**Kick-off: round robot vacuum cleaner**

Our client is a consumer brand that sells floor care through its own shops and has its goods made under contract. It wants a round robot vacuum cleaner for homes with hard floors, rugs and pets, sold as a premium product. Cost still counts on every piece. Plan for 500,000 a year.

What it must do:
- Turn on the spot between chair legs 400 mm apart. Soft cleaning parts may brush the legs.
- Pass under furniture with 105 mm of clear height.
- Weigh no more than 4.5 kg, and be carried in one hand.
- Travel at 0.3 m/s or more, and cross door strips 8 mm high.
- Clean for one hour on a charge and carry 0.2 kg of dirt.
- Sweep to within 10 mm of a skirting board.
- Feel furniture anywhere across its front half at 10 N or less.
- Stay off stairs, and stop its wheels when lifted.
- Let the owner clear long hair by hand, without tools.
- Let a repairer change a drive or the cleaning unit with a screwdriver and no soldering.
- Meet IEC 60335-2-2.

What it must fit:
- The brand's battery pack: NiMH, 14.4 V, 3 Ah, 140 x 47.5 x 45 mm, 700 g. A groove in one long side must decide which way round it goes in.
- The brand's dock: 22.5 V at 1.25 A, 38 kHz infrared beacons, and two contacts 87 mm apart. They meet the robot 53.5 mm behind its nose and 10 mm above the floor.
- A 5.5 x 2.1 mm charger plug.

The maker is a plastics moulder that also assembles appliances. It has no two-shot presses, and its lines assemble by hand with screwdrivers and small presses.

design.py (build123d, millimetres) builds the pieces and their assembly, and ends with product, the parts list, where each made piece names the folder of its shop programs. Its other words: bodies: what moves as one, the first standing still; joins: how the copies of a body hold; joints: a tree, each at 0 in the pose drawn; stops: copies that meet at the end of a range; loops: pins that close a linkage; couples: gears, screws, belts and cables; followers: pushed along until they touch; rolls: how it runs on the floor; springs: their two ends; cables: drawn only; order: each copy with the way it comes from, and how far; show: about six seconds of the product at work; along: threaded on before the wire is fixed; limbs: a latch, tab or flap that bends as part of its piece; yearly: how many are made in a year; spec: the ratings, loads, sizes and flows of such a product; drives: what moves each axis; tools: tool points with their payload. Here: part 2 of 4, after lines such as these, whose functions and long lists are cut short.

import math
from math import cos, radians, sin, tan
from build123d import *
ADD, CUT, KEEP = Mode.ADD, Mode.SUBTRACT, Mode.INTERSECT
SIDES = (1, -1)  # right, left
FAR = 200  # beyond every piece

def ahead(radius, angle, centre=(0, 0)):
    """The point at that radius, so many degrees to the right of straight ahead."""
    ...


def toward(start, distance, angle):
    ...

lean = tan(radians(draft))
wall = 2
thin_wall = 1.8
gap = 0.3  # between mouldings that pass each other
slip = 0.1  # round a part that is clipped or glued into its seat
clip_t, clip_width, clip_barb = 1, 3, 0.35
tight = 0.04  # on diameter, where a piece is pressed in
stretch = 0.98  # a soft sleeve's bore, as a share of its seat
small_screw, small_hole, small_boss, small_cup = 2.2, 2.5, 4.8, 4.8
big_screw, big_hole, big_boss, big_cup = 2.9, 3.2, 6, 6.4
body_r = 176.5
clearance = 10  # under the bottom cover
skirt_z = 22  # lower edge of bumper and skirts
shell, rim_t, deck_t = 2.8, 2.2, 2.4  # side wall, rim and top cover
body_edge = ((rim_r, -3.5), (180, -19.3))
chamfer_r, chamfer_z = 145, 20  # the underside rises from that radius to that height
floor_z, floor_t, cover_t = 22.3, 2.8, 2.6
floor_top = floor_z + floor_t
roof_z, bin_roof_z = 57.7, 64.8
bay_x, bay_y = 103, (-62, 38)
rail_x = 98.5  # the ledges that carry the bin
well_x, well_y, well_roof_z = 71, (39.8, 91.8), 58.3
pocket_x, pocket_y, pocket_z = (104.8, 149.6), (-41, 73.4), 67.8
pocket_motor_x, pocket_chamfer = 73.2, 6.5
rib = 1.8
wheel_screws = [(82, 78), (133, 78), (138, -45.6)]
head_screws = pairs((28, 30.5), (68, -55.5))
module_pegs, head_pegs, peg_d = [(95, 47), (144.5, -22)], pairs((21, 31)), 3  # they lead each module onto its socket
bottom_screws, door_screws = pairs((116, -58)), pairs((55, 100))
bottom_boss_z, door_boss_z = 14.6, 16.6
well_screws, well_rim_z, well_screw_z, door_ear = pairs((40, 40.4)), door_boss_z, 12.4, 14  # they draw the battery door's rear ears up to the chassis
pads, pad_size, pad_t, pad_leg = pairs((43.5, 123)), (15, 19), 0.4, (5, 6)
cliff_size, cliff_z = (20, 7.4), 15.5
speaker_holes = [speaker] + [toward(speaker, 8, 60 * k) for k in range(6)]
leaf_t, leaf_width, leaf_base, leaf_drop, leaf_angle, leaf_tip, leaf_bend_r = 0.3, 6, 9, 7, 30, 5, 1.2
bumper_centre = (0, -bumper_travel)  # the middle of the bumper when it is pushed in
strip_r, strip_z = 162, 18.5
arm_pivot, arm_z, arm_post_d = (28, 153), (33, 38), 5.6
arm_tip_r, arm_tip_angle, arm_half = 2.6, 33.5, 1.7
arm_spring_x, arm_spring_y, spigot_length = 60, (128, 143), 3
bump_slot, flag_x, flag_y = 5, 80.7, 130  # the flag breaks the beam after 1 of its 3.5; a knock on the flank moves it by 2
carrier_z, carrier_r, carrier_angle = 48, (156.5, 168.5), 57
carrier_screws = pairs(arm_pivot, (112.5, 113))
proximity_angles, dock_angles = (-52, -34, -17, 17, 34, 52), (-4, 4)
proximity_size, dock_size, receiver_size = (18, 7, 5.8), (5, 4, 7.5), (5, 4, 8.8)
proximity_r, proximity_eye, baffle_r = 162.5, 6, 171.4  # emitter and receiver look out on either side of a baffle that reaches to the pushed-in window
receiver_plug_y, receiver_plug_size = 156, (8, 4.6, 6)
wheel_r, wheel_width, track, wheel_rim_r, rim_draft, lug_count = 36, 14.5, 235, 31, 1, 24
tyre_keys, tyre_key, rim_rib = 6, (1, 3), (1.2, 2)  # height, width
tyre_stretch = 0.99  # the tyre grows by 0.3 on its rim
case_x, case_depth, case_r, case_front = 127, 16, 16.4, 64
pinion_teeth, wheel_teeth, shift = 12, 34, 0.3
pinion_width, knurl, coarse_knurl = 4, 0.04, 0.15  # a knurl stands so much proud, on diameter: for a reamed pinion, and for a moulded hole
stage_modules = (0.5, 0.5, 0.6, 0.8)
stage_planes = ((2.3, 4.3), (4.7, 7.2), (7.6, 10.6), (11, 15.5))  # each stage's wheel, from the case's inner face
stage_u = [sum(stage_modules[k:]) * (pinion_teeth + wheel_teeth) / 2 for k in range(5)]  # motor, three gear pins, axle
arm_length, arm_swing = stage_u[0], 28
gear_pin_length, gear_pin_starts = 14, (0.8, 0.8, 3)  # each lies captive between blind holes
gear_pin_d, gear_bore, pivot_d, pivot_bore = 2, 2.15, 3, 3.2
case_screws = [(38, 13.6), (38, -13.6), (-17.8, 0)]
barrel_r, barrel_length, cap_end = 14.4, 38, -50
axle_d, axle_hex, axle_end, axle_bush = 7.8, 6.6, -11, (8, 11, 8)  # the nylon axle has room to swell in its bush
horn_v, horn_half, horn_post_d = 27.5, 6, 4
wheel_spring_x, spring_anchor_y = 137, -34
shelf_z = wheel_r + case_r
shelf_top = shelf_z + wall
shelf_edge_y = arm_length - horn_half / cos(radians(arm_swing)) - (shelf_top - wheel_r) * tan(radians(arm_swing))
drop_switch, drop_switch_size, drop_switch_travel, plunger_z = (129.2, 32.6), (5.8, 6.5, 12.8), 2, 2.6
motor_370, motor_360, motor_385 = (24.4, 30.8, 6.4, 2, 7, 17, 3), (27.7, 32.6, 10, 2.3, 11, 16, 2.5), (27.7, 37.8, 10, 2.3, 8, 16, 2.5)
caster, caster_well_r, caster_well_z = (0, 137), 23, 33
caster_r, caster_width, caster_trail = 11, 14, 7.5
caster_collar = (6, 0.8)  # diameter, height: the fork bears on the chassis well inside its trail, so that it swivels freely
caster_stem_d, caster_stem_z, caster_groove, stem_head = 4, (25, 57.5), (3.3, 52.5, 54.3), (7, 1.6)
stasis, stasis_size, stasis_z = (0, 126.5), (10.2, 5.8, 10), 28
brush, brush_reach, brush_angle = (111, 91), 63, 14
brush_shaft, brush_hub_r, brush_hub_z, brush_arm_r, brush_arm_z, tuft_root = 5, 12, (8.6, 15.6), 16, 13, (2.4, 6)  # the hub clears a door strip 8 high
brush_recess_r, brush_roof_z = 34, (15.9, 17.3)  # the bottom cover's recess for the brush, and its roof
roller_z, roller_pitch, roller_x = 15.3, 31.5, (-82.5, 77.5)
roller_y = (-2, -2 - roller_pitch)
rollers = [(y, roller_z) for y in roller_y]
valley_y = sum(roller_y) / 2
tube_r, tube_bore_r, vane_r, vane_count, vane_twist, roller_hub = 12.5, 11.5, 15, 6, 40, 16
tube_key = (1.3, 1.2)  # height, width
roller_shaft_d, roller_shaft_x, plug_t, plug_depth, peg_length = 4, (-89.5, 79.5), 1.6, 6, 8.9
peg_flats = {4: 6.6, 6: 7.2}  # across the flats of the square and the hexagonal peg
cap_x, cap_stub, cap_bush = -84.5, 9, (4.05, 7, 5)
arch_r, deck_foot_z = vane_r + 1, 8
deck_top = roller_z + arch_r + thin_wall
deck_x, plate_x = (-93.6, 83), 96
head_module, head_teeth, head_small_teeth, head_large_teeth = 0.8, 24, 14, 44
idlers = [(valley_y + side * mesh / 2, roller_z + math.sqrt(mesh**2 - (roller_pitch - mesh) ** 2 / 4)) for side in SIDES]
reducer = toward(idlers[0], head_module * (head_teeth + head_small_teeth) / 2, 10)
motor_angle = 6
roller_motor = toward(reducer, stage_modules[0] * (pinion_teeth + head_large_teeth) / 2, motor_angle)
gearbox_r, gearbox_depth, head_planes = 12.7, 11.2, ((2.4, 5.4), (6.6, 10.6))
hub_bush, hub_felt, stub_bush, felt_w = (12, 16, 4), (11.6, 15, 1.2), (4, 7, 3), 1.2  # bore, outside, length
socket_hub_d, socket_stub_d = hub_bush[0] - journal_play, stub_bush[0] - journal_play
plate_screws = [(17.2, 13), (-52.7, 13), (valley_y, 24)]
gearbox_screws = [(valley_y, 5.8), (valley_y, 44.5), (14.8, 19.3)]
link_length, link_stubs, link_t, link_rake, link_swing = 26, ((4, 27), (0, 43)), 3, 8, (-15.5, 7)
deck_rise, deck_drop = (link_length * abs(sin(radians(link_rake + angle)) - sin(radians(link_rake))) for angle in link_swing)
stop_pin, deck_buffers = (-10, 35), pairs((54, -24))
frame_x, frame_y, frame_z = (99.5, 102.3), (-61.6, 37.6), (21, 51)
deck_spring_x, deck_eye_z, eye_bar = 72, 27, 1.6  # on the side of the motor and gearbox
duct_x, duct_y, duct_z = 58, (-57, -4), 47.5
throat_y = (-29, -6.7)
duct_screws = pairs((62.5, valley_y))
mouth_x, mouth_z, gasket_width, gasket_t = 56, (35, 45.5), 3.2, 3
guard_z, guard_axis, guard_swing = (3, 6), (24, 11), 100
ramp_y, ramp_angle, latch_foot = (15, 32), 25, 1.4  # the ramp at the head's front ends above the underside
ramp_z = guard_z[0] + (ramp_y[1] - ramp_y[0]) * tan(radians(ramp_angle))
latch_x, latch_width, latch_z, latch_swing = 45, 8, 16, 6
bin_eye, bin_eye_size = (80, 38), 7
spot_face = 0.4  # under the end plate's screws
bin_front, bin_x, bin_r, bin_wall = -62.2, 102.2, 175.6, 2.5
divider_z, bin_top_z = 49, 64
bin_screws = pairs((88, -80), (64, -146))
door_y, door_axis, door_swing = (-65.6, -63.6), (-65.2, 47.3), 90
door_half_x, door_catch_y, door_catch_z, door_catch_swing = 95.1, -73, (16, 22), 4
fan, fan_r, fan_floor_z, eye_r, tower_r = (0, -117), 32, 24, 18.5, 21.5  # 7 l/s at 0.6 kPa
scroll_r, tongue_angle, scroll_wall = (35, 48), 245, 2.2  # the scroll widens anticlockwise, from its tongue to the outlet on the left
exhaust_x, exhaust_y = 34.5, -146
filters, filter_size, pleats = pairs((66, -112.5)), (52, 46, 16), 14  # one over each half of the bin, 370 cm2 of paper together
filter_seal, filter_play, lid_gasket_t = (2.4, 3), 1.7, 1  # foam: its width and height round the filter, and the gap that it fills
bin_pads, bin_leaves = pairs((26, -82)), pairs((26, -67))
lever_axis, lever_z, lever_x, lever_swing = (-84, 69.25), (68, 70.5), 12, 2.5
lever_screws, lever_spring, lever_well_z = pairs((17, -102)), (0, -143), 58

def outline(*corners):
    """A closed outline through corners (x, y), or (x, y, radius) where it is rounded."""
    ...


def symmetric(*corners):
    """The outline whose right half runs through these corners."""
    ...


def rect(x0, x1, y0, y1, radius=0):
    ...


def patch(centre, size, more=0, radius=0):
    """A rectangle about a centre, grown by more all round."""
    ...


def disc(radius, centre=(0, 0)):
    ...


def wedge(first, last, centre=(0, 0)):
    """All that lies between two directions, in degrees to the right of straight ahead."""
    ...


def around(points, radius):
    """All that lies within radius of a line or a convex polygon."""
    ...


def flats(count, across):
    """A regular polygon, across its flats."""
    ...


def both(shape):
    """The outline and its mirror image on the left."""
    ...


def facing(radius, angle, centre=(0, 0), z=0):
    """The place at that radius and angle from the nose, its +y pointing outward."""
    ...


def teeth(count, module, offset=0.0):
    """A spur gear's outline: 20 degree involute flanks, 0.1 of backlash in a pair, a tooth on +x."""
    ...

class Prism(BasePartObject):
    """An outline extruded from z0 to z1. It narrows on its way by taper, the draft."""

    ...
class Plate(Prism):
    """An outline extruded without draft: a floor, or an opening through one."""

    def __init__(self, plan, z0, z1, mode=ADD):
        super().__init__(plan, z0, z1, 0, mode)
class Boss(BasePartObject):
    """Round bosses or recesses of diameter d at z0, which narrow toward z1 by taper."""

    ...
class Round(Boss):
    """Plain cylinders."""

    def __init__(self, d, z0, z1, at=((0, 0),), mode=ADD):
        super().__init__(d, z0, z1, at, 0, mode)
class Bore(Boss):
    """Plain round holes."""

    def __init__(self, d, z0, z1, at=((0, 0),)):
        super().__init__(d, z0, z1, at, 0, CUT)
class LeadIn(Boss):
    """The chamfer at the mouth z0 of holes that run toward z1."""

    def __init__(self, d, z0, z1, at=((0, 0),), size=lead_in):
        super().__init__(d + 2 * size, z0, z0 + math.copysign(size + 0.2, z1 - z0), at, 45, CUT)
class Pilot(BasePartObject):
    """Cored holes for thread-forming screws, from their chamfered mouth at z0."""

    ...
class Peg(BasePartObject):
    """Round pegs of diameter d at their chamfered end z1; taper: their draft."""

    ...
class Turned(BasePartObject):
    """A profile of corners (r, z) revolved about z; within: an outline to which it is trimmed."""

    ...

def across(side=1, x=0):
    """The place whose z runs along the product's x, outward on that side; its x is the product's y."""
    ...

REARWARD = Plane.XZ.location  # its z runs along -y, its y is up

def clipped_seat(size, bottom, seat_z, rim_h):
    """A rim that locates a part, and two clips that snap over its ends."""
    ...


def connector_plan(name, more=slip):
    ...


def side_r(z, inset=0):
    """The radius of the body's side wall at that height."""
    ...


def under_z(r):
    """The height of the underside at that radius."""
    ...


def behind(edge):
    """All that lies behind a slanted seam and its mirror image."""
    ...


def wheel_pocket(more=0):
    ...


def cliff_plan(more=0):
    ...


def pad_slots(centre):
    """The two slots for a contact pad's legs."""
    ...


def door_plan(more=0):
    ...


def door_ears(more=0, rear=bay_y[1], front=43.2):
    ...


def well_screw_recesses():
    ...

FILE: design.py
def make_bottom_cover():
    inner = clearance + cover_t
    plan = disc(strip_r + 1)  + (disc(FAR) & behind(body_edge))
    wheel_opening = rect(107, case_x, -39, 44.5, 2) + rect(case_x - 5, 148, -22, 54, 3)
    sill = rect(bay_x, bay_x + rib, bay_y[0] - rib, bay_y[1]) + rect(rail_x, bay_x + 1, bay_y[0] - rib, bay_y[0]) + rect(rail_x, rail_x + rib, -98, bay_y[0] - 1)
    with BuildPart() as cover:
        Turned((0, clearance), (chamfer_r, clearance, 20), (body_r, chamfer_z), (body_r, skirt_z), (body_r - 2.5, skirt_z), (body_r - 2.5, under_z(body_r - 2.5) + cover_t - 0.2), (chamfer_r, inner, 18), (0, inner), within=plan)
        Plate(rect(-bay_x, bay_x, *bay_y) + rect(-rail_x, rail_x, -FAR, 0), 0, floor_z, CUT)
        Prism(both(sill), inner, floor_z)
        Plate(both(wheel_opening), 0, floor_z, CUT)
        Plate(cliff_plan(0.4), 0, floor_z, CUT)
        Bore(2 * caster_well_r, 0, floor_z, [caster])
        with BuildPart():  # the side brush's recess, open toward the bumper
            Boss(2 * (brush_recess_r + wall), clearance, brush_roof_z[1], [brush])
            Plate(disc(strip_r), 0, floor_z, KEEP)
            Turned(*under_body(1), mode=CUT)
        Boss(2 * brush_recess_r, clearance, brush_roof_z[0], [brush], mode=CUT)
        Bore(2 * brush_hub_r, 0, floor_z, [brush])
        Bore(4, 0, floor_z, speaker_holes)
        for centre in pads:
            Plate(patch(centre, (pad_size[0] + 2, pad_size[1] + 6), gap), 0, floor_z, CUT)
        # The door's opening, and the ledge that is screwed down with it
        Prism(door_plan(wall + gap) & rect(-FAR, FAR, 93, FAR), inner, door_boss_z)
        Prism(door_ears(wall + gap, front=42.7), inner, well_rim_z)
        Prism(door_plan(gap) + door_ears(gap, bay_y[1] - 1), clearance, bottom_boss_z, mode=CUT)
        Boss(big_cup + 3.6, inner, bottom_boss_z, bottom_screws)
        Boss(big_cup, clearance, bottom_boss_z - thin_wall, bottom_screws, mode=CUT)
        Bore(big_hole, 0, floor_z, bottom_screws + door_screws)
        Bore(small_hole, clearance, well_rim_z, well_screws)
        Plate(both(disc(8, (21, 108)) & rect(0, FAR, 107, FAR)), clearance, clearance + 1, CUT)  # for a fingernail under the door
        Plate(rect(-112, -76, 58, 80, 2), clearance, clearance + 0.4, CUT)  # for the type label
    return cover.part


def make_battery_door():
    inner, tread = clearance + cover_t, (0, 92)
    with BuildPart() as door:
        Plate(door_plan(), clearance, inner)
        Prism(door_ears(front=43.3), clearance, bottom_boss_z)
        Plate(well_screw_recesses(), clearance, well_screw_z, CUT)
        Bore(small_hole, clearance, bottom_boss_z, well_screws)
        Plate(rect(-66, 66, 47, 78, 5), clearance, clearance + 0.3, CUT)  # for the rating label
        Boss(big_cup + 3.6, inner, bottom_boss_z, door_screws)
        Boss(big_cup, clearance, bottom_boss_z - thin_wall, door_screws, mode=CUT)
        Bore(big_hole, 0, floor_z, door_screws)
        # Diamond tread that keeps the nose from sliding over a step
        with Locations(tread), GridLocations(7, 7, 7, 3):
            Plate(Rot(Z=45) * flats(4, 3.6), clearance - 0.7, clearance)
        Plate(patch(tread, (52, 24), 0, 5) - patch(tread, (52, 24), -1.2, 3.8), clearance - 0.7, clearance)
    return door.part


pad_tab_z = 2 * pad_t + wall  # the back of a leg that is folded over
pad_tab = pad_leg[1] - pad_tab_z + 2 * pad_t - radians(90) * 1.5 * pad_t  # its flat length


def make_pad(folded=True):
    """A contact pad, face down on z = 0. The leg at each end is folded over behind the wall."""
    half, r, tip = pad_size[1] / 2, pad_t, pad_size[1] / 2 - 2 * pad_t - pad_tab
    end = [(half, pad_tab_z, r + pad_t), (tip, pad_tab_z), (tip, pad_tab_z - pad_t), (half - pad_t, pad_tab_z - pad_t, r)] if folded else [(half, pad_leg[1]), (half - pad_t, pad_leg[1])]
    section = symmetric((half, 0, r + pad_t), *end, (half - pad_t, pad_t, r))
    with BuildPart() as pad:
        with Locations(across()):
            Plate(section, -pad_leg[0] / 2, pad_leg[0] / 2)
        Plate(patch((0, 0), (pad_size[0], pad_size[1] - 2 * (r + pad_t) - 1), 0, 1), 0, pad_t)
    return pad.part


def leaf_slope():
    """The length of a leaf contact's straight, sloping part."""
    return (leaf_drop - (2 * leaf_bend_r + pad_t - 0.1) * (1 - cos(radians(leaf_angle)))) / sin(radians(leaf_angle))


def make_leaf():
    """A leaf contact as it sits: its base lies on z = 0 round the screw, and its nose reaches down and back. The long tip leads the bin under it."""
    with BuildPart() as leaf:
        with BuildSketch(Plane.YZ) as section:
            with BuildLine():
                base = Line((leaf_base / 2, leaf_t / 2), (-leaf_base / 2, leaf_t / 2))
                knee = JernArc(base @ 1, base % 1, leaf_bend_r + leaf_t / 2, leaf_angle)
                slope = PolarLine(knee @ 1, leaf_slope(), direction=knee % 1)
                nose = JernArc(slope @ 1, slope % 1, leaf_bend_r + leaf_t / 2, -2 * leaf_angle)
                PolarLine(nose @ 1, leaf_tip, direction=nose % 1)
            trace(line_width=leaf_t)
        extrude(section.sketch, leaf_width / 2, both=True)
        Bore(small_hole, 0, leaf_t)
    return leaf.part


cliff_sensor_size = (16, 4.4, 8)


def make_cliff_housing():
    """A clear cup that hangs in the chassis's floor."""
    with BuildPart() as housing:
        Plate(patch((0, 0), (cliff_size[0] + 3, cliff_size[1]), 0, 2), floor_top, floor_top + 1.5)
        Prism(patch((0, 0), cliff_size, 0, 2), floor_top, cliff_z)
        Plate(patch((0, 0), cliff_sensor_size, slip / 2), floor_top - 1, floor_top + 1.5, CUT)
        Prism(patch((0, 0), cliff_sensor_size, -gap), floor_top - 1, cliff_z + 1.4, mode=CUT)
    return housing.part


# ---- Bumper arms and sensor carrier

arm_tip = ahead(side_r(arm_z[1], shell) - arm_tip_r, arm_tip_angle)


def make_bumper_arm():
    """About its pivot; turned over, it serves the left side."""
    local = lambda x, y: (x - arm_pivot[0], y - arm_pivot[1])
    half, tip, seat_y = (arm_z[1] - arm_z[0]) / 2, local(*arm_tip), arm_spring_y[1]
    seat = outline(local(arm_spring_x - 4.2, seat_y - 2.5), local(arm_spring_x - 3, seat_y - 2.5), local(arm_spring_x - 3, seat_y), local(arm_spring_x + 3, seat_y), local(arm_spring_x + 3, seat_y - 2.5), local(arm_spring_x + 4.2, seat_y - 2.5), local(arm_spring_x + 4.2, seat_y + 4.5), local(arm_spring_x - 4.2, seat_y + 4.5))
    flag = outline(local(flag_x - 0.8, flag_y), local(flag_x + 0.8, flag_y), local(flag_x + 0.8, 145), local(flag_x - 0.8, 145))
    plan = around([(0, 0), tip], arm_half) + disc(4.8) + disc(arm_tip_r, tip) + seat + flag
    with BuildPart() as arm:
        for side in SIDES:
            Prism(plan, 0, side * half)
        with Locations(Pos(*local(arm_spring_x, seat_y + 0.5)) * REARWARD):  # spigot for the spring
            Peg(4.1, 0, spigot_length + 1.5, size=0.8)
        Bore(arm_post_d + 0.15, -half, half)
        for side in SIDES:
            LeadIn(arm_post_d + 0.15, side * half, 0)
    return arm.part


def sensor_places():
    return [(facing(proximity_r, angle, bumper_centre), proximity_size) for angle in proximity_angles] + [(facing(163.5, angle, bumper_centre), dock_size) for angle in dock_angles]


def carrier_seats():
    return sensor_places() + [(Pos(0, receiver_plug_y), receiver_plug_size)]


def make_carrier():
    band = lambda r0, r1: (disc(r1, bumper_centre) - disc(r0, bumper_centre)) & wedge(-carrier_angle, carrier_angle, bumper_centre)
    top = carrier_z + wall
    with BuildPart() as carrier:
        Plate(band(*carrier_r), carrier_z, top)
        Prism(band(carrier_r[1] - 1.6, carrier_r[1]), carrier_z, carrier_z - 6)
        for place, size in carrier_seats():
            with Locations(place):
                clipped_seat(size, carrier_z, top, 2)
                if size == proximity_size:  # hoods against stray light
                    Prism(both(rect(size[0] / 2 + slip, size[0] / 2 + slip + 1.2, clip_width / 2 + 0.8, size[1] / 2 + slip + 1.2)), top + 2, top + 7)
                    Prism(rect(-0.8, 0.8, size[1] / 2 + slip, baffle_r - proximity_r), carrier_z, top + 8)
        Boss(9, carrier_z, arm_z[1] + 0.2, carrier_screws[:2])
        Boss(arm_post_d + 0.2, arm_z[1] + 0.2, carrier_z, carrier_screws[:2], mode=CUT)
        Bore(small_hole, carrier_z, top, carrier_screws)
    return carrier.part


# ---- Caster


def make_caster_fork():
    """A bowl about the swivel axis, with the wheel's pocket inside it and the hub on top."""
    r, half, pocket_top = caster_well_r - 1.5, caster_width / 2 + 0.4, caster_stem_z[0]
    pocket = lambda more: patch((0, -caster_trail), (2 * half, 2 * caster_r + 1.6), more, 1.5 + more)
    bowl = [(0, 6), (13, 6, 6), (r - 0.15, 14, 6), (r, pocket_top + thin_wall)]
    with BuildPart() as fork:
        Turned(*bowl, (r - 1.6, pocket_top + thin_wall), (r - 1.8, 14.7, 4.3), (12.3, 7.8, 4.3), (0, 7.8))
        with BuildPart():
            Prism(pocket(thin_wall), 5, pocket_top + thin_wall)
            Turned(*bowl, (0, pocket_top + thin_wall), mode=KEEP)
        Prism(pocket(0), 5, pocket_top, mode=CUT)
        Boss(8.4, pocket_top + thin_wall, caster_well_z - caster_collar[1])
        Boss(caster_collar[0], caster_well_z - caster_collar[1], caster_well_z)
        Boss(caster_stem_d + 0.25, caster_well_z, pocket_top, mode=CUT)
        Plate(patch((0, stasis[1] - caster[1]), stasis_size, 0.5, 1), pocket_top, pocket_top + thin_wall, CUT)
        with Locations(across()):
            Bore(pivot_d, -r, r, [(-caster_trail, caster_r)])
    return fork.part


def make_caster_wheel():
    """A barrel, cored from both ends."""
    half, end_r = caster_width / 2, caster_r - 1.6
    with BuildPart() as wheel:
        with BuildSketch(Plane.XZ):
            with BuildLine():
                crown = ThreePointArc((end_r, -half), (caster_r, 0), (end_r, half))
                Polyline(crown @ 1, (pivot_bore / 2 + 0.07, half), (pivot_bore / 2, 0), (pivot_bore / 2 + 0.07, -half), crown @ 0)
            make_face()
        revolve(axis=Axis.Z)
        for side in SIDES:
            Prism(disc(end_r - 1.6) - disc(3.4), side * half, side * 1, mode=CUT)
    return wheel.part


def make_caster_stem():
    r, (low, high), (groove_d, groove_low, groove_high) = caster_stem_d / 2, caster_stem_z, caster_groove
    head_r, head_z, neck_z = stem_head[0] / 2, low - 0.2 - stem_head[1], low - 0.2
    with BuildPart() as stem:
        Turned((0, head_z), (head_r, head_z, 0.4), (head_r, neck_z, 0.4), (r, neck_z), (r, groove_low), (groove_d / 2, groove_low), (groove_d / 2, groove_high), (r, groove_high), (r, high - 1), (r - 0.6, high), (0, high))
    return stem.part


# ---- Side brush

brush_boss_d = 9.4


def make_brush_hub():
    (low, high), r = brush_hub_z, brush_hub_r - 0.5
    with BuildPart() as hub:
        Turned((0, low), (r - 0.1, low, 2.5), (r, high), (r - 1.5, high), (r - 1.6, low + 2), (0, low + 2))
        Boss(brush_boss_d, low + 2, high)
        Bore(6.2, low, low + 2.4)
        Bore(3.2, low, high)
        Plate(flats(4, brush_shaft + 0.15), high - 3, high, CUT)
        with PolarLocations(0, 3):
            Prism(rect(8, 14, -2.5, 2.5), high, low + 2, mode=CUT)
    return hub.part


def make_brush_arms():
    """Three soft arms on a ring, moulded over the tufts.."""
    root_d, root_length = tuft_root
    with BuildPart() as arms:
        Round(16, brush_arm_z - 2.4, brush_arm_z + 2.4)
        with PolarLocations(0, 3), Locations(Pos(Z=brush_arm_z) * across()):
            Boss(4.7, 6, brush_arm_r, taper=0.4)
            Bore(root_d, brush_arm_r - root_length, brush_arm_r)
        Bore(brush_boss_d - 0.2, 0, brush_hub_z[1])
    return arms.part


def make_tuft():
    """Bought: a tuft of nylon bristles, along +x from the brush's axis."""
    root_d, root_length = tuft_root
    with BuildPart() as tuft:
        with Locations(Pos(Z=brush_arm_z) * across()):
            Round(root_d, brush_arm_r - root_length, brush_arm_r)
        with BuildSketch(Plane.YZ.offset(brush_arm_r)), Locations((0, brush_arm_z)):
            Circle(root_d / 2)
        with BuildSketch(Plane.YZ.offset(brush_reach)), Locations((0, 1)):
            Ellipse(4.2, 1)
        loft()
    return tuft.part


# ---- Drive wheel modules
# The arm's pieces are drawn from the gear case's inner face: x forward from the axle, z outward.

gear_pins = [(u, 0) for u in stage_u[1:4]]
pivot = [(arm_length, 0)]
bush_end = stage_planes[3][0] - 0.2
bush_start = bush_end - axle_bush[2]


def case_plan(more=0):
    r = case_r + more
    return disc(r) + outline((0, -r), (case_front + more, -r, 8 + more), (case_front + more, r, 8 + more), (0, r))


def pinion_end(stage):
    """Where the pinion that drives this stage's wheel ends."""
    return stage_planes[stage][1] + 0.2


def make_gear_case(side=1):
    """The swing arm: gear case, motor barrel and spring horn in one."""
    can_d, _, boss_d, _, _, spacing, screw = motor_370
    with BuildPart() as case:
        Plate(case_plan() + disc(barrel_r, pivot[0]) + disc(small_boss / 2, case_screws[2]), 0, wall)
        Prism(case_plan() - case_plan(-1.8), wall, case_depth, 0.8)
        Boss(small_boss, wall, case_depth, case_screws)
        Pilot(small_screw, case_depth, 7, case_screws)
        Prism(disc(barrel_r, pivot[0]) - disc(can_d / 2 + 0.1, pivot[0]), 0, -barrel_length)
        Bore(boss_d + 0.1, 0, wall, pivot)
        Bore(screw + 0.2, 0, wall, [(arm_length, end * spacing / 2) for end in SIDES])
        for pin, pin_start, (start, _) in zip(gear_pins, gear_pin_starts, stage_planes):
            Boss(4.3, wall, start - 0.15, [pin])
            Bore(gear_pin_d - tight / 2, pin_start, case_depth, [pin])
            LeadIn(gear_pin_d, start - 0.15, 0, [pin])
        Boss(14.4, wall, bush_end)
        Boss(axle_bush[1], bush_end, bush_start, taper=0.5, mode=CUT)
        LeadIn(axle_bush[1], bush_end, 0)
        LeadIn(can_d + 0.2 + 2 * barrel_length * lean, -barrel_length, 0, pivot)
        Bore(axle_d + 0.6, 0, bush_end)
        horn = outline((arm_length - horn_half, case_r - 1), (arm_length + horn_half, case_r - 4), (arm_length + 3.5, horn_v + 3.5, 3), (arm_length - horn_half, horn_v + 3.5, 3))
        Plate(horn - case_plan(-1), 0, 3)
        Boss(horn_post_d, 3, case_depth, [(arm_length, horn_v)])
        Prism(rect(arm_length - 0.9, arm_length + 0.9, case_r - 0.8, horn_v), 3, 7.5)
        Prism(rect(arm_length, arm_length + 3.4, horn_v - 1.2, horn_v + 1.2), 3, 9)  # backs the post against the spring
    return case.part if side > 0 else mirror(case.part, Plane.XZ)


def make_left_gear_case():
    return make_gear_case(-1)


def make_gear_cover():
    outer = case_depth + thin_wall
    with BuildPart() as cover:
        Plate(case_plan(-0.2) + disc(small_boss / 2, case_screws[2]), case_depth, outer)
        Plate((case_plan(-1.8) - case_plan(-3)) & rect(46, FAR, -FAR, FAR), case_depth - 1.5, case_depth)  # locating lip
        for stage, (pin, pin_start) in enumerate(zip(gear_pins, gear_pin_starts), 1):
            Boss(4.6, case_depth, pinion_end(stage) + 0.15, [pin])
            Bore(gear_pin_d + 0.06, 0, pin_start + gear_pin_length + 0.1, [pin])
            LeadIn(gear_pin_d + 0.06, pinion_end(stage) + 0.15, outer, [pin])
        Boss(6.6, case_depth, 11, pivot)
        Boss(pivot_bore, outer, 11, pivot, 0.5, CUT)
        LeadIn(pivot_bore, outer, 0, pivot)
        Bore(5.15, case_depth, outer)
        Bore(small_hole, case_depth, outer, case_screws)
    return cover.part


def make_motor_cap():
    """Closes the barrel over the encoder and bears on the inner pivot pin; the housing's wall keeps it home. It is drawn about the pivot."""
    plug_r = motor_370[0] / 2 + 0.1 + barrel_length * lean + tight
    mouth, end = -barrel_length, cap_end + 6
    with BuildPart() as cap:
        Turned((plug_r - 1.4, mouth + 3), (plug_r - 0.3, mouth + 3), (plug_r - 0.02, mouth + 2.6), (plug_r, mouth), (barrel_r - 0.4, mouth), (barrel_r - 0.5, end, 1), (0, end), (0, end + thin_wall), (plug_r - 1.5, end + thin_wall))
        Boss(6.6, end, cap_end)
        Boss(pivot_bore, cap_end, end + 0.4, taper=0.5, mode=CUT)
        LeadIn(pivot_bore, cap_end, 0)
        Bore(6, end, end + thin_wall, [(7.5, 0)])  # for the leads
    return cap.part


def pinion(bore):
    with BuildPart() as gear:
        Plate(teeth(pinion_teeth, stage_modules[0], shift), 0, pinion_width)
        Bore(bore, 0, pinion_width)
    return gear.part


def make_wheel_pinion():
    return pinion(motor_370[3])


def make_roller_pinion():
    return pinion(motor_385[3])


def cluster(stage):
    """The wheel of one stage with the pinion of the next."""
    start, end = stage_planes[stage]
    with BuildPart() as gear:
        Plate(teeth(wheel_teeth, stage_modules[stage], -shift), start, end)
        Plate(teeth(pinion_teeth, stage_modules[stage + 1], shift), end, pinion_end(stage + 1))
        Bore(gear_bore, 0, case_depth)
        LeadIn(gear_bore, start, end)
    return gear.part


def make_first_gear():
    return cluster(0)


def make_second_gear():
    return cluster(1)


def make_third_gear():
    return cluster(2)


def make_axle_gear():
    start, end = stage_planes[3]
    with BuildPart() as gear:
        Plate(teeth(wheel_teeth, stage_modules[3], -shift), start, end)
        Plate(disc(10.4) - disc(4.6), start + 2.4, end, CUT)
        Round(axle_d, start, bush_start + 1)  # the short journal has no draft
        Boss(axle_d, bush_start + 1, -0.5, taper=1)
        Prism(flats(6, axle_hex), -0.5, axle_end)
        Peg(5, end, case_depth + thin_wall)
        Pilot(big_screw, axle_end, -2, [(0, 0)])
        Boss(2.8, case_depth + thin_wall, 0, mode=CUT)
    return gear.part


wheel_inner = track / 2 - wheel_width / 2 - case_x
wheel_middle, wheel_outer = wheel_inner + wheel_width / 2, wheel_inner + wheel_width


def tyre_key_plan():
    return rect(wheel_rim_r - 1.5, wheel_rim_r + tyre_key[0], -tyre_key[1] / 2, tyre_key[1] / 2)


def tyre_rib(size=1, mode=ADD):
    """The rib round the middle of the rim, which keeps the tyre from walking off either way."""
    Round(2 * (wheel_rim_r + rim_rib[0]) * size, wheel_middle - rim_rib[1] / 2, wheel_middle + rim_rib[1] / 2, mode=mode)


def make_wheel():
    with BuildPart() as wheel:
        for end in (wheel_inner, wheel_outer):
            Boss(2 * wheel_rim_r, wheel_middle, end, taper=rim_draft)
            with PolarLocations(0, tyre_keys):
                Prism(tyre_key_plan(), wheel_middle, end)
        tyre_rib()
        Boss(2 * (wheel_rim_r - wall), wheel_outer, wheel_inner + 1.5, taper=rim_draft, mode=CUT)
        Boss(11, wheel_inner + 1.5, -0.6)
        with PolarLocations(0, 6):
            Prism(rect(5, wheel_rim_r - 1, -0.7, 0.7), wheel_inner + 1.5, wheel_outer - 5)
        Prism(flats(6, axle_hex + 0.04), -0.6, axle_end, mode=CUT)
        Boss(big_cup, wheel_inner, axle_end - wall, mode=CUT)
        Bore(big_hole, wheel_inner, 0)
    return wheel.part


def make_tyre():
    """Two staggered rows of lugs."""
    base_r, pitch = wheel_r - 2.4, 360 / lug_count
    lug = disc(wheel_r) & outline(*(toward((0, 0), r, side * angle) for r, angle, side in ((base_r - 1, 0.34 * pitch, -1), (wheel_r + 1, 0.24 * pitch, -1), (wheel_r + 1, 0.24 * pitch, 1), (base_r - 1, 0.34 * pitch, 1))))
    with BuildPart() as tyre:
        Round(2 * base_r, wheel_inner, wheel_outer)
        with PolarLocations(0, lug_count):
            Plate(lug, wheel_inner, wheel_middle)
        with PolarLocations(0, lug_count, pitch / 2):
            Plate(lug, wheel_middle, wheel_outer)
        Bore(2 * wheel_rim_r * tyre_stretch, wheel_inner, wheel_outer)
        with PolarLocations(0, tyre_keys):
            Plate(tyre_key_plan(), wheel_inner, wheel_outer, CUT)
        tyre_rib(tyre_stretch, CUT)
    return tyre.part


def housing_plan(inset=0):
    return wheel_pocket(-0.45 - inset) + rect(pocket_motor_x + 0.45 + 1.5 * inset, pocket_x[0] + 5, well_y[0] + 0.6 - 2 * inset, pocket_y[1] - 0.45 - inset)


def drop_switch_pegs():
    return [(drop_switch[0], drop_switch[1] + end * 1.9) for end in SIDES]


def make_wheel_housing(side=1):
    """Drawn in place: its shelf stops the arm at both ends and anchors the spring."""
    inner_x, ear_z = pocket_x[0] + 0.45 + wall + 0.4, floor_z - wall
    with BuildPart() as housing:
        Prism(housing_plan(), ear_z, shelf_top)
        Prism(housing_plan(wall), ear_z, shelf_z, mode=CUT)
        Prism(rect(case_x + case_depth + thin_wall + gap, pocket_x[1] - 1.5, arm_length - 4.5, arm_length + 4.5), shelf_z, floor_z + 7)
        Plate(rect(inner_x, case_x - 0.6, -34, 38), shelf_z, shelf_top, CUT)  # over the wheel
        Plate(rect(case_x - 1, case_x + case_depth + 1.5, shelf_edge_y, 66), shelf_z, shelf_top, CUT)  # for the horn
        Plate(connector_plan("right wheel"), shelf_z, shelf_top, CUT)
        Prism(rect(case_x + 0.3, case_x + 0.3 + rib, -12, 24), shelf_top, pocket_z - 0.1)  # passes a knock on the wheel to the chassis
        Bore(1.6 - tight, shelf_z, shelf_top, drop_switch_pegs())
        Boss(horn_post_d, shelf_top, wheel_r + horn_v + 3.5, [(wheel_spring_x, spring_anchor_y)])
        Prism(rect(wheel_spring_x - 0.9, wheel_spring_x + 0.9, spring_anchor_y, spring_anchor_y + 8), shelf_top, shelf_top + 4)
        Prism(rect(wheel_spring_x - 1.2, wheel_spring_x + 1.2, spring_anchor_y - 5.5, spring_anchor_y), shelf_top, wheel_r + horn_v - 1)
        for x, y in wheel_screws:
            edge = pocket_y[y > 0] - math.copysign(wall, y)
            Plate(around([(x, y), (x, edge)], 3.8) & rect(0, FAR, *sorted((edge, 2 * y))), ear_z, floor_z)
        Bore(big_hole, ear_z, floor_z, wheel_screws)
        Bore(peg_d + 0.25, shelf_z, shelf_top, module_pegs)
        LeadIn(peg_d + 0.25, shelf_top, 0, module_pegs)
        with Locations(across()):
            Bore(pivot_d, 0, FAR, [(arm_length, wheel_r)])
    return housing.part if side > 0 else mirror(housing.part, Plane.YZ)


def make_left_wheel_housing():
    return make_wheel_housing(-1)

# ---- Cleaning head
# Its end plates and gears are drawn from the deck's end: x forward, y up, z to the right.


def arches(r, z0):
    """The section over both rollers, with drafted sides down to z0."""
    front, rear, spread = roller_y[0] + r, roller_y[1] - r, (roller_z - z0) * lean
    crowns = (disc(r, rollers[0]) + disc(r, rollers[1])) & rect(-FAR, FAR, roller_z, FAR)
    return crowns + outline((front, roller_z), (rear, roller_z), (rear - spread, z0), (front + spread, z0))


def spring_eye(z0, z1):
    """Two slots, round whose bar the deck spring's hook goes."""
    for side in SIDES:
        Prism(patch((deck_spring_x, valley_y + side * 1.7), (2.4, 1.8)), z0, z1, mode=CUT)


def make_deck():
    left, right = deck_x
    rear_wall = roller_y[1] - arch_r
    with BuildPart() as deck:
        with Locations(across()):
            Plate(arches(arch_r + thin_wall, deck_foot_z), left, right)
        for y, z in plate_screws:
            for x in deck_x:
                Prism(patch((x, y), (15, 6)), max(deck_foot_z, z - 6), z + 3)
        Prism(rect(-duct_x, duct_x, throat_y[0] - wall, throat_y[1] + wall), roller_z, deck_top)
        Boss(small_boss + 0.2, roller_z, deck_top, duct_screws)
        Prism(patch((deck_spring_x, valley_y), (7, 9)), roller_z, deck_eye_z)
        Prism(both(rect(latch_x - 6, latch_x + 6, latch_ledge_y, rear_wall - 1)), deck_foot_z, latch_z)
        with Locations(across()):
            Plate(arches(arch_r, 0) + rect(valley_y - 4, valley_y + 4, 0, 21), left, right, CUT)
            for x, side in ((left, -1), (right, 1)):
                Plate(rect(-FAR, FAR, 0, FAR), x, x + side * 20, CUT)
                Pilot(small_screw, x, x - side * 6, plate_screws)
        Prism(rect(thin_wall - duct_x, duct_x - thin_wall, *throat_y), deck_top, roller_z, mode=CUT)
        Pilot(small_screw, deck_top, deck_top - 5.5, duct_screws)
        spring_eye(deck_eye_z, deck_eye_z - eye_bar)
        Prism(patch((deck_spring_x, valley_y), (2.6, 5.4)), roller_z, deck_eye_z - eye_bar, mode=CUT)  # the hook passes under the bar
    return deck.part


def make_duct():
    """Its sloping front turns the dirt back toward the bin."""
    (rear, front), inner_x, run = duct_y, duct_x - thin_wall, duct_z - deck_top
    slope = lambda y: outline((y, deck_top), (y - run - 5, duct_z + 5), (y + 5, duct_z + 5), (y + 5, deck_top))
    with BuildPart() as duct:
        Prism(rect(-duct_x, duct_x, rear, front), deck_top, duct_z)
        with Locations(across()):
            Plate(slope(front + 1), -FAR, FAR, CUT)
        with BuildPart(mode=CUT):
            Prism(rect(-inner_x, inner_x, *throat_y), deck_top, duct_z - thin_wall)
            with Locations(across()):
                Plate(slope(front - 1.6), -FAR, FAR, CUT)
        with Locations(REARWARD):
            Prism(rect(-inner_x + 0.2, inner_x - 0.2, deck_top + 1.4, duct_z - 1.6), -rear + 0.1, -throat_y[0] - 1, mode=CUT)
        for x, y in duct_screws:
            Plate(around([(x, y), (math.copysign(duct_x + 2, x), y)], 3), deck_top, deck_top + thin_wall)
        Bore(small_hole, deck_top, duct_z, duct_screws)
    return duct.part


seal_lip_z, seal_apron = -frame_y[0] - 2.1 + 0.6, 2.5  # 0.6 beyond the wall, for the links' arc; the apron covers the mouth when the deck is up


def make_duct_seal():
    """A soft collar on the duct, whose thin lip slides on the frame's rear wall; z runs rearward. The lip is drawn free."""
    end = -duct_y[0]
    section = lambda more, radius=0, apron=0: rect(-duct_x - more, duct_x + more, deck_top - more - apron, duct_z + more, radius)
    with BuildPart() as seal:
        Plate(section(1.3, 1.3) - section(-0.35), end - 3, end)
        Plate(section(1.3, 1.3, seal_apron) - section(-0.35), end - 1, end)
        Plate(section(1.3, 1.3, seal_apron) - section(-1.3), end, end + 0.5)
        Prism(section(1.3, 1.3, seal_apron), end + 0.5, seal_lip_z, -30)
        Prism(section(0.6, 0.6, seal_apron), end + 0.5, seal_lip_z, -30, CUT)
    return seal.part


def gearbox_plan(more=0):
    return around([rollers[1], rollers[0], roller_motor, idlers[1]], gearbox_r + more)


def end_plan():
    """Its nose is a skid, in line with the guard's ramp."""
    rear, (heel, front), low = plate_screws[1][0] - 3.3, ramp_y, guard_z[0]
    return gearbox_plan() + outline((rear, deck_foot_z, 3), (roller_y[1], low), (heel, low), (front, ramp_z, 1), (front, 32), (front - 10, deck_top), (rear, deck_top, 18))


def arch_spigots(way):
    """Two tapered ribs that enter the deck's arches, and so set the rollers' axes."""
    for at in rollers:
        ring = disc(arch_r - 0.05, at) - disc(arch_r - 1.65, at)
        Prism((ring & rect(-FAR, FAR, roller_z + 1, FAR)) - rect(valley_y - 5, valley_y + 5, 0, FAR), 0, way * 1.5, 8)


def link_mounts(z0, z1):
    """Stubs for the links, and the ribs between which the frame's stop pin floats."""
    y, z = stop_pin
    above, below = z + pivot_d / 2 + deck_drop, z - pivot_d / 2 - deck_rise
    Peg(pivot_d, z0, z1, link_stubs)
    Plate(rect(y - 4, y + 4, above, above + thin_wall), z0, z1)
    Plate(rect(y - 4, y + 4, below - thin_wall, below), z0, z1)


def roller_motor_screws():
    return [toward(roller_motor, motor_385[5] / 2, motor_angle + side * 90) for side in SIDES]


def make_gearbox():
    (inner_start, _), (outer_start, _) = head_planes
    with BuildPart() as box:
        Plate(end_plan(), 0, wall)
        Prism(gearbox_plan() - gearbox_plan(-1.6), wall, gearbox_depth, 1)
        Boss(small_boss, wall, gearbox_depth, gearbox_screws)
        Pilot(small_screw, gearbox_depth, 5, gearbox_screws)
        arch_spigots(-1)
        Boss(hub_bush[1] + 3, wall, outer_start - 0.2, rollers)
        Boss(hub_bush[1] - 0.01, outer_start - 0.2, felt_w + hub_felt[2], rollers, 0.5, CUT)
        LeadIn(hub_bush[1], outer_start - 0.2, 0, rollers)
        Bore(hub_felt[1], felt_w, felt_w + hub_felt[2], rollers)
        Bore(socket_hub_d + 0.5, 0, wall, rollers)
        Boss(5.4, wall, outer_start - 0.15, idlers)
        Round(5.4, wall, inner_start - 0.15, [reducer])
        Bore(gear_pin_d, 0, gearbox_depth, [*idlers, reducer, guard_axis])
        LeadIn(gear_pin_d, outer_start - 0.15, 0, idlers)
        LeadIn(gear_pin_d, inner_start - 0.15, 0, [reducer])
        LeadIn(gear_pin_d, wall, 0, [guard_axis])
        Bore(motor_385[2] + 0.1, 0, wall, [roller_motor])
        Bore(2.7, 0, wall, roller_motor_screws())
        Bore(small_hole, 0, wall, plate_screws)
    return box.part


def make_gearbox_cover():
    outer, bush_w = plate_x - deck_x[1], head_planes[1][1] + 0.15
    with BuildPart() as cover:
        Plate(gearbox_plan(-0.15), gearbox_depth, outer)
        Round(5.4, head_planes[1][1] + 0.15, gearbox_depth, [*idlers, reducer])
        Round(stub_bush[1] + 3, bush_w, bush_w + stub_bush[2] + 1, rollers)
        link_mounts(outer, outer + link_t)
        Bore(gear_pin_d + 0.06, 0, outer, [*idlers, reducer])
        LeadIn(gear_pin_d + 0.06, bush_w, outer, [*idlers, reducer])
        Bore(stub_bush[1] - tight, 0, bush_w + stub_bush[2], rollers)
        LeadIn(stub_bush[1], bush_w, outer, rollers)
        Bore(small_hole, 0, outer, gearbox_screws)
    return cover.part


def make_end_plate():
    """The idle end: its two forks take the rollers' caps from below."""
    outer, half = -plate_x - deck_x[0], cap_stub / 2 + 0.1
    with BuildPart() as plate:
        Plate(end_plan(), outer, 0)
        link_mounts(outer, outer - link_t)
        arch_spigots(1)
        for y, z in rollers:
            Plate(outline((y - half - 1, 0), (y + half + 1, 0), (y + half, 6), (y + half, z + half), (y - half, z + half), (y - half, 6)), outer, 0, CUT)
        Bore(small_hole, outer, 0, plate_screws)
        Bore(small_cup, outer, outer + spot_face, plate_screws)
        Bore(gear_pin_d, outer, 0, [guard_axis])
        LeadIn(gear_pin_d, outer, 0, [guard_axis])
    return plate.part


def make_reducer_gear():
    (inner_start, inner_end), (_, outer_end) = head_planes
    with BuildPart() as gear:
        Plate(teeth(head_large_teeth, stage_modules[0], -shift), inner_start, inner_end)
        Plate(teeth(head_small_teeth, head_module), inner_end, outer_end)
        Bore(gear_bore, 0, gearbox_depth)
        LeadIn(gear_bore, inner_start, outer_end)
    return gear.part


def make_idler():
    start, end = head_planes[1]
    with BuildPart() as gear:
        Plate(teeth(head_teeth, head_module), start, end)
        Plate(disc(6.6) - disc(3), start + 2, end, CUT)
        Bore(gear_bore, 0, gearbox_depth)
        LeadIn(gear_bore, start, end)
    return gear.part


def socket_gear(corners):
    start, end = head_planes[1]
    with BuildPart() as gear:
        Plate(teeth(head_teeth, head_module), start, end)
        Peg(socket_hub_d, start, -0.6)
        Peg(socket_stub_d, end, end + stub_bush[2])
        Prism(flats(corners, peg_flats[corners] + 0.3), -0.6, roller_x[1] + plug_t + peg_length + 0.2 - deck_x[1], mode=CUT)
        Plate(disc(6.6) - disc(3.5), start + 2, end, CUT)
        Boss(2, end + stub_bush[2], start + 0.4, mode=CUT)
    return gear.part


def make_hexagon_gear():
    return socket_gear(6)


def make_square_gear():
    return socket_gear(4)


def make_link():
    eyes = [(0, 0), (link_length, 0)]
    with BuildPart() as link:
        Plate(around(eyes, 3.2), 0, link_t)
        Bore(pivot_d + 0.15, 0, link_t, eyes)
        LeadIn(pivot_d + 0.15, 0, link_t, eyes, 0.5)
        LeadIn(pivot_d + 0.15, link_t, 0, eyes, 0.5)
    return link.part


frame_pins = [toward(stub, link_length, link_rake) for stub in link_stubs] + [stop_pin]


def make_head_frame():
    (inner_x, outer_x), (rear, front), (low, high) = frame_x, frame_y, frame_z
    ring, under = rect(-outer_x, outer_x, rear, front, 2) - rect(-inner_x, inner_x, rear + 2.1, front - 2.1), high - wall
    with BuildPart() as frame:
        Plate(ring, under, high)
        Prism(ring, under, 13, 0.5)
        Plate(both(rect(plate_x, FAR, -FAR, FAR)), 0, low, CUT)
        for x, y in head_screws + head_pegs:
            edge = front - 1 if y > 0 else rear + 1
            Plate(around([(x, y), (x, edge)], 4) & rect(-FAR, FAR, rear + 1, front - 1), under, high)
        Prism(rect(-duct_x - 6, duct_x + 6, rear, rear + 2.1), high, roof_z - 0.2)  # for the seal's lip
        # A ribbed arm for the spring, and a pedestal for the header
        Plate(rect(deck_spring_x - 4, deck_spring_x + 4, rear + 1, valley_y + 4.5), under, high)
        for side in SIDES:
            Prism(patch((deck_spring_x + side * 3.3, valley_y - 14.5), (1.4, 38)), high, shelf_top)
        spring_eye(high, under)
        Plate(connector_plan("head", 2.8), under, high)
        Prism(connector_plan("head", 2.8), high, shelf_top)
        Prism(connector_plan("head", 1.2), under, shelf_z, mode=CUT)
        Plate(connector_plan("head"), shelf_z, shelf_top, CUT)
        Bore(big_hole, under, high, head_screws)
        Bore(peg_d + 0.25, under, high, head_pegs)
        LeadIn(peg_d + 0.25, high, 0, head_pegs)
        with Locations(across()):
            Bore(pivot_d, -FAR, FAR, frame_pins)
        with Locations(REARWARD):
            Plate(rect(-mouth_x, mouth_x, *mouth_z, 2), -rear - 2.3, -rear, CUT)
            Plate(both(patch(bin_eye, (bin_eye_size,) * 2, slip / 2)), -rear - 2.3, -rear, CUT)
    return frame.part


def make_gasket():
    """Foam round the mouth, drawn as cut; the bin's door squeezes it by 27 to 33%."""
    with BuildPart() as gasket:
        Plate(rect(-mouth_x - gasket_width, mouth_x + gasket_width, mouth_z[0] - gasket_width, mouth_z[1] + gasket_width, 5) - rect(-mouth_x, mouth_x, *mouth_z, 2), 0, gasket_t)
    return gasket.part


roller_half = (roller_x[1] - roller_x[0]) / 2


def cross(width, inner_r):
    """Four bars along the diagonals, from that radius outward."""
    return Sketch([(Rot(Z=45 + 90 * k) * rect(inner_r, 2 * tube_r, -width / 2, width / 2)).face() for k in range(4)])


def make_roller_tube():
    """Along x, from its middle: six leaning vanes wind both ways from there into chevrons. Four keys inside it take the drive and end in spokes."""
    vane = outline(toward((0, 0), tube_r - 0.5, -15), toward((0, 0), vane_r, -1.75), toward((0, 0), vane_r, 1.75), toward((0, 0), tube_r - 0.5, -5.5))
    with BuildPart() as tube:
        with Locations(across()):
            Round(2 * tube_r, 0, roller_half)
            with PolarLocations(0, vane_count):
                add(Solid.extrude_linear_with_rotation(vane.face(), (0, 0, 0), (0, 0, roller_half), vane_twist))
        mirror(about=Plane.YZ)
        with Locations(across()):
            for side in SIDES:
                Prism(disc(tube_bore_r) - cross(tube_key[1], tube_bore_r - tube_key[0]), side * roller_half, side * roller_hub / 2, 0.5, CUT)
                Prism(disc(tube_bore_r - 0.7) - disc(4) - cross(2.6, 2), side * roller_hub / 2, side * 1, mode=CUT)
            Bore(roller_shaft_d * stretch, -roller_half, roller_half)
            for side in SIDES:
                LeadIn(roller_shaft_d, side * roller_hub / 2, 0, size=0.8)
    return tube.part


foam_span = (roller_hub / 2, roller_half - plug_depth - 0.5)


def make_roller_foam():
    with BuildPart() as foam:
        Round(2 * tube_bore_r - 1, 0, foam_span[1] - foam_span[0])
        Bore(roller_shaft_d, 0, foam_span[1])
    return foam.part


def make_roller_shaft():
    with BuildPart() as shaft:
        Round(roller_shaft_d, *roller_shaft_x)
    return shaft.part


def roller_plug(corners=0):
    """It closes the tube's end at z = 0 and grips the shaft; with corners it carries the drive peg."""
    with BuildPart() as plug:
        Round(2 * tube_r - 0.2, 0, plug_t)
        Prism(disc(tube_bore_r / stretch) - disc(tube_bore_r - 1.4), 0, -plug_depth, 0.5)
        Prism(cross(tube_key[1] + 0.4, tube_bore_r - 2), -plug_depth, 0, mode=CUT)
        Boss(7.4, 0, -plug_depth)
        if corners:
            Prism(flats(corners, peg_flats[corners]), plug_t, plug_t + peg_length)
            Boss(3.4, plug_t + peg_length, 4, mode=CUT)
        Bore(roller_shaft_d - 2 * tight, -plug_depth, roller_shaft_x[1] - roller_x[1] + 0.3 if corners else plug_t)
        LeadIn(roller_shaft_d, -plug_depth, 0)
    return plug.part


def make_idle_plug():
    return roller_plug()


def make_hexagon_peg():
    return roller_plug(6)


def make_square_peg():
    return roller_plug(4)


def make_roller_cap():
    """It holds the idle end's bush; z runs outward from its inner face."""
    with BuildPart() as cap:
        Round(2 * tube_r - 1, 0, thin_wall)
        Prism(flats(4, cap_stub + 0.15), thin_wall, plate_x + cap_x)
        Bore(cap_bush[1] - tight, 0, cap_bush[2])
        LeadIn(cap_bush[1], 0, cap_bush[2])
        Boss(5.4, cap_bush[2], plate_x + cap_x - 1.6, mode=CUT)
    return cap.part


latch_slot_y, latch_ledge_y = (-55.2, -52.2), roller_y[1] - arch_r - 3.4


def ramp_profile(lift, thickness):
    """A strip of the guard's ramp in section, that far above its face."""
    (heel, front), low = ramp_y, guard_z[0]
    return outline((heel, low + lift), (front, ramp_z + lift), (front, ramp_z + lift + thickness), (heel, low + lift + thickness))


def make_guard():
    """A ramp in front lifts the head over sills, and two lips close the suction chamber against the deck's walls."""
    (low, high), (heel, front) = guard_z, ramp_y
    left, right = (deck_x[0] + gap, cap_x - thin_wall - 0.5), (roller_x[1] + 2.2, deck_x[1] - gap)
    knuckles = (left, (right[0] - 4, right[1]))
    plan = outline((left[0], -52), (-62, -52), (-58, -57), (58, -57), (62, -52), (right[1], -52), (right[1], heel + 2), (left[0], heel + 2)) - rect(left[1], right[0], -46.5, 11, 2)
    slot = rect(latch_x - latch_width / 2 - slip, latch_x + latch_width / 2 + slip, latch_slot_y[0] - slip, latch_slot_y[1] + slip)
    with BuildPart() as guard:
        Plate(plan, low, high)
        for y in (roller_y[0] + arch_r + thin_wall / 2, roller_y[1] - arch_r - thin_wall / 2):
            Plate(rect(left[0], right[1], y - thin_wall / 2, y + thin_wall / 2), high, deck_foot_z - 0.1)
        for y in roller_y:
            Prism(rect(left[0] + 1, left[0] + 4, y - 3, y + 3), high, roller_z - cap_stub / 2 - 0.15)
        with Locations(across()):
            Plate(ramp_profile(0, 2.4), left[0], right[1])
            Plate(ramp_profile(-2, 2) + outline((-53, low), (-58, low), (-58, low + 1.2)), -FAR, FAR, CUT)
            for x in range(-60, 61, 20):  # lands that keep a rug's fringe from being drawn in
                Plate(outline((heel, low), (heel + 2, low), (front - 3, ramp_z - 2.3), (front - 1, ramp_z - 0.3), (heel, low + 1)), x - 3, x + 3)
            for x0, x1 in knuckles:
                Plate(disc(2.6, guard_axis) + rect(guard_axis[0] - 2.6, guard_axis[0] + 2.6, guard_axis[1] - 2.4, guard_axis[1]) + rect(guard_axis[0] - 2.6, guard_axis[0], guard_axis[1] - 3.4, guard_axis[1]), x0, x1)
            Bore(gear_bore, -FAR, FAR, [guard_axis])
        Plate(both(slot), 0, high, CUT)
        Bore(big_cup + 0.6, 0, deck_top, head_screws[:2])  # for the head's front screws and their driver
        Plate(both(rect(latch_x - latch_width / 2 - slip, latch_x + latch_width / 2 + slip, -FAR, latch_slot_y[1] + 1 + slip)), 0, low + latch_foot, CUT)
    return guard.part


def make_latch():
    """Its foot is welded into a rebate under the guard; its arm hooks over the deck's ledge and lets go over a ramp. x is forward, y up."""
    (back, front), (low, high), ledge = latch_slot_y, guard_z, latch_ledge_y
    seat = low + latch_foot
    profile = outline((back, low), (front + 1, low), (front + 1, seat), (front, seat), (front, high), (ledge - 0.15, high), (ledge - 0.15, latch_z - 0.2), (ledge + 0.6, latch_z + 0.55), (ledge + 0.6, latch_z + 0.9), (ledge - 0.5, latch_z + 3.3), (ledge - 1.45, latch_z + 3.3), (ledge - 1.45, high), (back, high), (back, seat), (back - 2.5, seat), (back - 2.5, low + 0.6))
    with BuildPart() as latch:
        for side in SIDES:
            Prism(profile, 0, side * latch_width / 2)
    return latch.part


# ---- Bin: but for its release button

bin_rim_r = bin_r + (divider_z - chamfer_z) * lean
bin_step_z = floor_top + 0.1  # the shoulders that ride on the chassis's ledges
divider_top = divider_z + bin_wall


def bin_plan(inset=0, half=bin_x, front=bin_front, radius=bin_rim_r):
    return disc(radius - inset) & rect(inset - half, half - inset, -FAR, front - inset)


def under_body(lift=0):
    """The profile of all that lies under the robot's underside."""
    return (0, 0), (0, clearance + lift), (chamfer_r, clearance + lift, 20 - lift), (FAR, under_z(FAR) + lift), (FAR, 0)


def scroll(more=0):
    """The plan of the fan's spiral, from its tongue round to its outlet, and closed across the outlet."""
    (start, end), wrap = scroll_r, 540 - tongue_angle
    points = [toward(fan, start + (end - start) * k / 6 + more, tongue_angle + wrap * k / 6) for k in range(7)]
    edges = [Edge.make_three_point_arc(*points[k:k + 3]) for k in (0, 2, 4)] + [Edge.make_line(points[-1], fan), Edge.make_line(fan, points[0])]
    face = Face(Wire(edges))
    return Sketch([face if face.normal_at().Z > 0 else -face])


def blown(more=0):
    """The plan of all that the fan blows into: scroll, outlet and the room behind the slats."""
    return scroll(more) + rect(-scroll_r[1] - more, 0, -FAR, fan[1]) + rect(0, exhaust_x + more, -FAR, fan[1])


def exhaust_plan():
    return Sketch([rect(-34, 34, z, z + 2.3, 1).face() for z in range(24, 45, 4)])


def make_bin_base():
    keel_x, keel_r = rail_x - 0.4, bin_rim_r - (divider_z - bin_step_z) * lean
    with BuildPart() as base:
        Prism(bin_plan(), divider_z, bin_step_z)
        Prism(bin_plan(0, keel_x, bin_front - gap, keel_r), bin_step_z, clearance)
        with BuildPart(mode=CUT):
            Prism(bin_plan(bin_wall, front=0), divider_z, bin_step_z + bin_wall)
            Prism(bin_plan(bin_wall, keel_x, 0, keel_r), bin_step_z + bin_wall, clearance)
            Turned(*under_body(bin_wall), mode=CUT)
        casing = (blown(scroll_wall) - blown()) & disc(bin_r - 0.7)
        Prism(casing + (scroll(scroll_wall) - scroll()), clearance + 1, fan_floor_z, 0.5)
        Prism(casing & rect(-FAR, FAR, -FAR, exhaust_y - slip), clearance + 1, divider_z, 0.5)
        Prism(both(rect(keel_x - 1.5, bin_x - 1, door_y[0] - thin_wall, door_y[0])), bin_step_z + 1, door_axis[1] - 3)  # jambs that the door shuts on
        Boss(big_cup + 3.8, clearance + 1, divider_z, bin_screws)
        Prism(both(rect(door_half_x - 0.5, keel_x - 1, door_catch_y, door_catch_y + 2)), clearance + 1, door_catch_z[1] + 2)  # for the door's catches
        Turned(*under_body(), mode=CUT)
        Boss(big_cup + 0.6, clearance, divider_z - bin_wall, bin_screws, mode=CUT)
        Bore(big_hole, clearance, divider_z, bin_screws)
        Plate(rect(bin_wall - keel_x + 0.1, keel_x - bin_wall - 0.1, door_y[0], 0), 0, clearance + bin_wall, CUT)
        with Locations(across()):
            for side in SIDES:
                Plate(around([door_axis, (door_axis[0], 60)], pivot_bore / 2), side * 90, side * FAR, CUT)
        with Locations(across()):  # a groove to grip it by
            Plate(outline((-72, clearance), (-73.5, clearance + 0.9), (-76.5, clearance + 0.9), (-78, clearance)), -78, 78, CUT)
        with Locations(REARWARD):  # exhaust slats
            Plate(exhaust_plan(), 165, FAR, CUT)
    return base.part


def make_bin_door():
    """A flap that hangs from its top edge and swings open to empty the bin; z runs rearward."""
    (inner, outer), (axis_y, axis_z) = (-y for y in door_y), door_axis
    plan = symmetric((bin_x - bin_wall - 0.5, axis_z), (bin_x - bin_wall - 0.5, bin_step_z + bin_wall + gap), (door_half_x, bin_step_z + bin_wall + gap), (door_half_x, clearance + gap))
    x, z = door_half_x, -door_catch_y
    catch = outline((x - 1.9, inner), (x - 0.7, inner), (x - 0.6, z - 0.3), (x, z + 0.75), (x, z + 1.15), (x - 0.9, z + 3.5), (x - 1.65, z + 3.5))
    with BuildPart() as door:
        Plate(plan - rect(-mouth_x, mouth_x, mouth_z[0], mouth_z[1] - 0.5, 2) - both(rect(x - 0.7, FAR, *door_catch_z)), outer, inner)
        with Locations(REARWARD):  # two ramped catches hold it shut
            Plate(both(catch), -door_catch_z[1], -door_catch_z[0])
        with Locations(Pos(0, axis_z, -axis_y) * across()):
            Round(pivot_d, gap - bin_x, bin_x - gap)
        Prism(both(patch(bin_eye, (bin_eye_size,) * 2, 2.2)), inner, 75)  # pockets for the bin-full sensors
        Prism(both(patch(bin_eye, (bin_eye_size,) * 2, 0.7)), outer, 73.5, mode=CUT)
    return door.part


def fan_screws():
    return [(fan[0], fan[1] + side * motor_360[5] / 2) for side in SIDES]


def make_fan_housing():
    """The scroll's lid and the impeller's shroud. Air comes down the tower, past the motor, to the eye; a wall behind it parts the exhaust from the dirt."""
    low, high, back_r = fan_floor_z, fan_floor_z + wall, 40
    ahead_of = lambda more: (blown(scroll_wall) & rect(-FAR, FAR, exhaust_y + more, FAR)) + (disc(back_r - more, fan) & rect(-FAR, FAR, -FAR, exhaust_y + wall))
    with BuildPart() as housing:
        Plate(ahead_of(0), low, high)
        Prism((ahead_of(0) - ahead_of(wall)) & rect(-FAR, FAR, -FAR, exhaust_y + wall), high, divider_z, 0.5)
        Plate((scroll(-0.25) - scroll(-1.45)) & rect(-FAR, FAR, fan[1] - 15, FAR) & (wedge(-85, 115, fan)), low - 1.2, low)  # locating lip
        Boss(2 * (tower_r + 2.3), high, divider_z, [fan], 0.5)
        Boss(2 * tower_r + 0.4, divider_z, high, [fan], 0.5, CUT)
        Bore(2 * eye_r, low, high, [fan])
        LeadIn(2 * eye_r, high, low, [fan], 1)
        with Locations(fan):  # the motor's seat, on four spokes
            Round(23, low, high)
            Plate(cross(2.6, 0) & disc(eye_r + 2), low, high)
        Bore(motor_360[2] + 0.1, low, high, [fan])
        Bore(motor_360[6] + 0.2, low, high, fan_screws())
    return housing.part


filter_z = divider_top - filter_size[2]


def make_bin_divider():
    """It parts the dirt from the clean air, carries the filters and holds the fan's housing down."""
    with BuildPart() as divider:
        Plate(bin_plan(), divider_z, divider_top)
        Plate(bin_plan(wall + 0.2) - bin_plan(wall + 1.4), divider_top, divider_top + 1.5)  # locates the top
        Plate(disc(tower_r + 4.1, fan) - disc(tower_r + 2.5, fan), divider_z - 2.5, divider_z)
        LeadIn(2 * tower_r + 5, divider_z - 2.5, divider_z, [fan], 0.5)
        Bore(2 * tower_r, divider_z, divider_top, [fan])
        for at in filters:
            Prism(patch(at, filter_size, filter_play + wall, 4), divider_z, filter_z - wall)
            Prism(patch(at, filter_size, filter_play, 2), divider_top, filter_z, mode=CUT)
            Prism(patch(at, filter_size, filter_play + 0.7, 2.7), divider_top, divider_top - 1, 45, CUT)
            Plate(patch(at, filter_size, -2.5, 2), filter_z - wall, filter_z, CUT)
        Bore(big_hole, divider_z, divider_top, bin_screws)
    return divider.part


def make_filter_seal():
    """Foam round a filter's frame, drawn as cut; the well squeezes it by 30%."""
    width, tall = filter_seal
    with BuildPart() as seal:
        Plate(patch((0, 0), filter_size, width, width + 0.5) - patch((0, 0), filter_size, 0, 0.5), 0, tall)
    return seal.part


lid_t, lid_catch_z, hatch, lid_lap = 1.4, 55, 2.5, 2.5  # hatch: how far the opening is larger than the filter all round
lid_seat_z = bin_top_z - lid_t - 0.7 * lid_gasket_t


def make_bin_top():
    under, cap_z = bin_top_z - wall, lever_z[1] + 0.4
    with BuildPart() as top:
        Prism(bin_plan(), divider_top, bin_top_z)
        Prism(bin_plan(wall), divider_top, under, mode=CUT)
        Boss(big_boss, under, divider_top, bin_screws)
        Pilot(big_screw, divider_top, under - 0.5, bin_screws)
        for at in filters:  # rebate and catches for the filter's lid
            Plate(patch(at, filter_size, hatch + lid_lap + 1.6, 4), lid_seat_z - 1.5, under + 0.5)
            Plate(patch(at, filter_size, hatch + lid_lap + 0.2, 3), lid_seat_z, bin_top_z, CUT)
            Plate(patch(at, filter_size, hatch, 1), lid_seat_z - 1.5, bin_top_z, CUT)
            with Locations(at):
                Prism(both(rect(filter_size[0] / 2 + hatch, filter_size[0] / 2 + hatch + 1.6, -5, 5)), lid_seat_z - 1.5, lid_catch_z)
        with Locations(across()):  # a lead-in for the contact leaves
            Plate(outline((bin_front, bin_top_z - 1), (bin_front, bin_top_z), (bin_front - 2, bin_top_z)), -35, 35, CUT)
        for centre in bin_pads:
            Plate(pad_slots(centre), under, bin_top_z, CUT)
        # Cradles, screw bosses and spring well for the release lever
        Prism(both(rect(lever_x + gap, lever_x + 3.3, lever_axis[0] - 8, lever_axis[0] + 8)), bin_top_z, cap_z)
        with Locations(across()):
            Plate(around([lever_axis, (lever_axis[0], 80)], pivot_bore / 2), -20, 20, CUT)
        Round(small_boss, under - 1.5, bin_top_z + 2.5, lever_screws)
        Pilot(small_screw, bin_top_z + 2.5, under - 1.5, lever_screws)
        Boss(10.4, under, lever_well_z - thin_wall, [lever_spring])
        Boss(7, bin_top_z, lever_well_z, [lever_spring], mode=CUT)
    return top.part
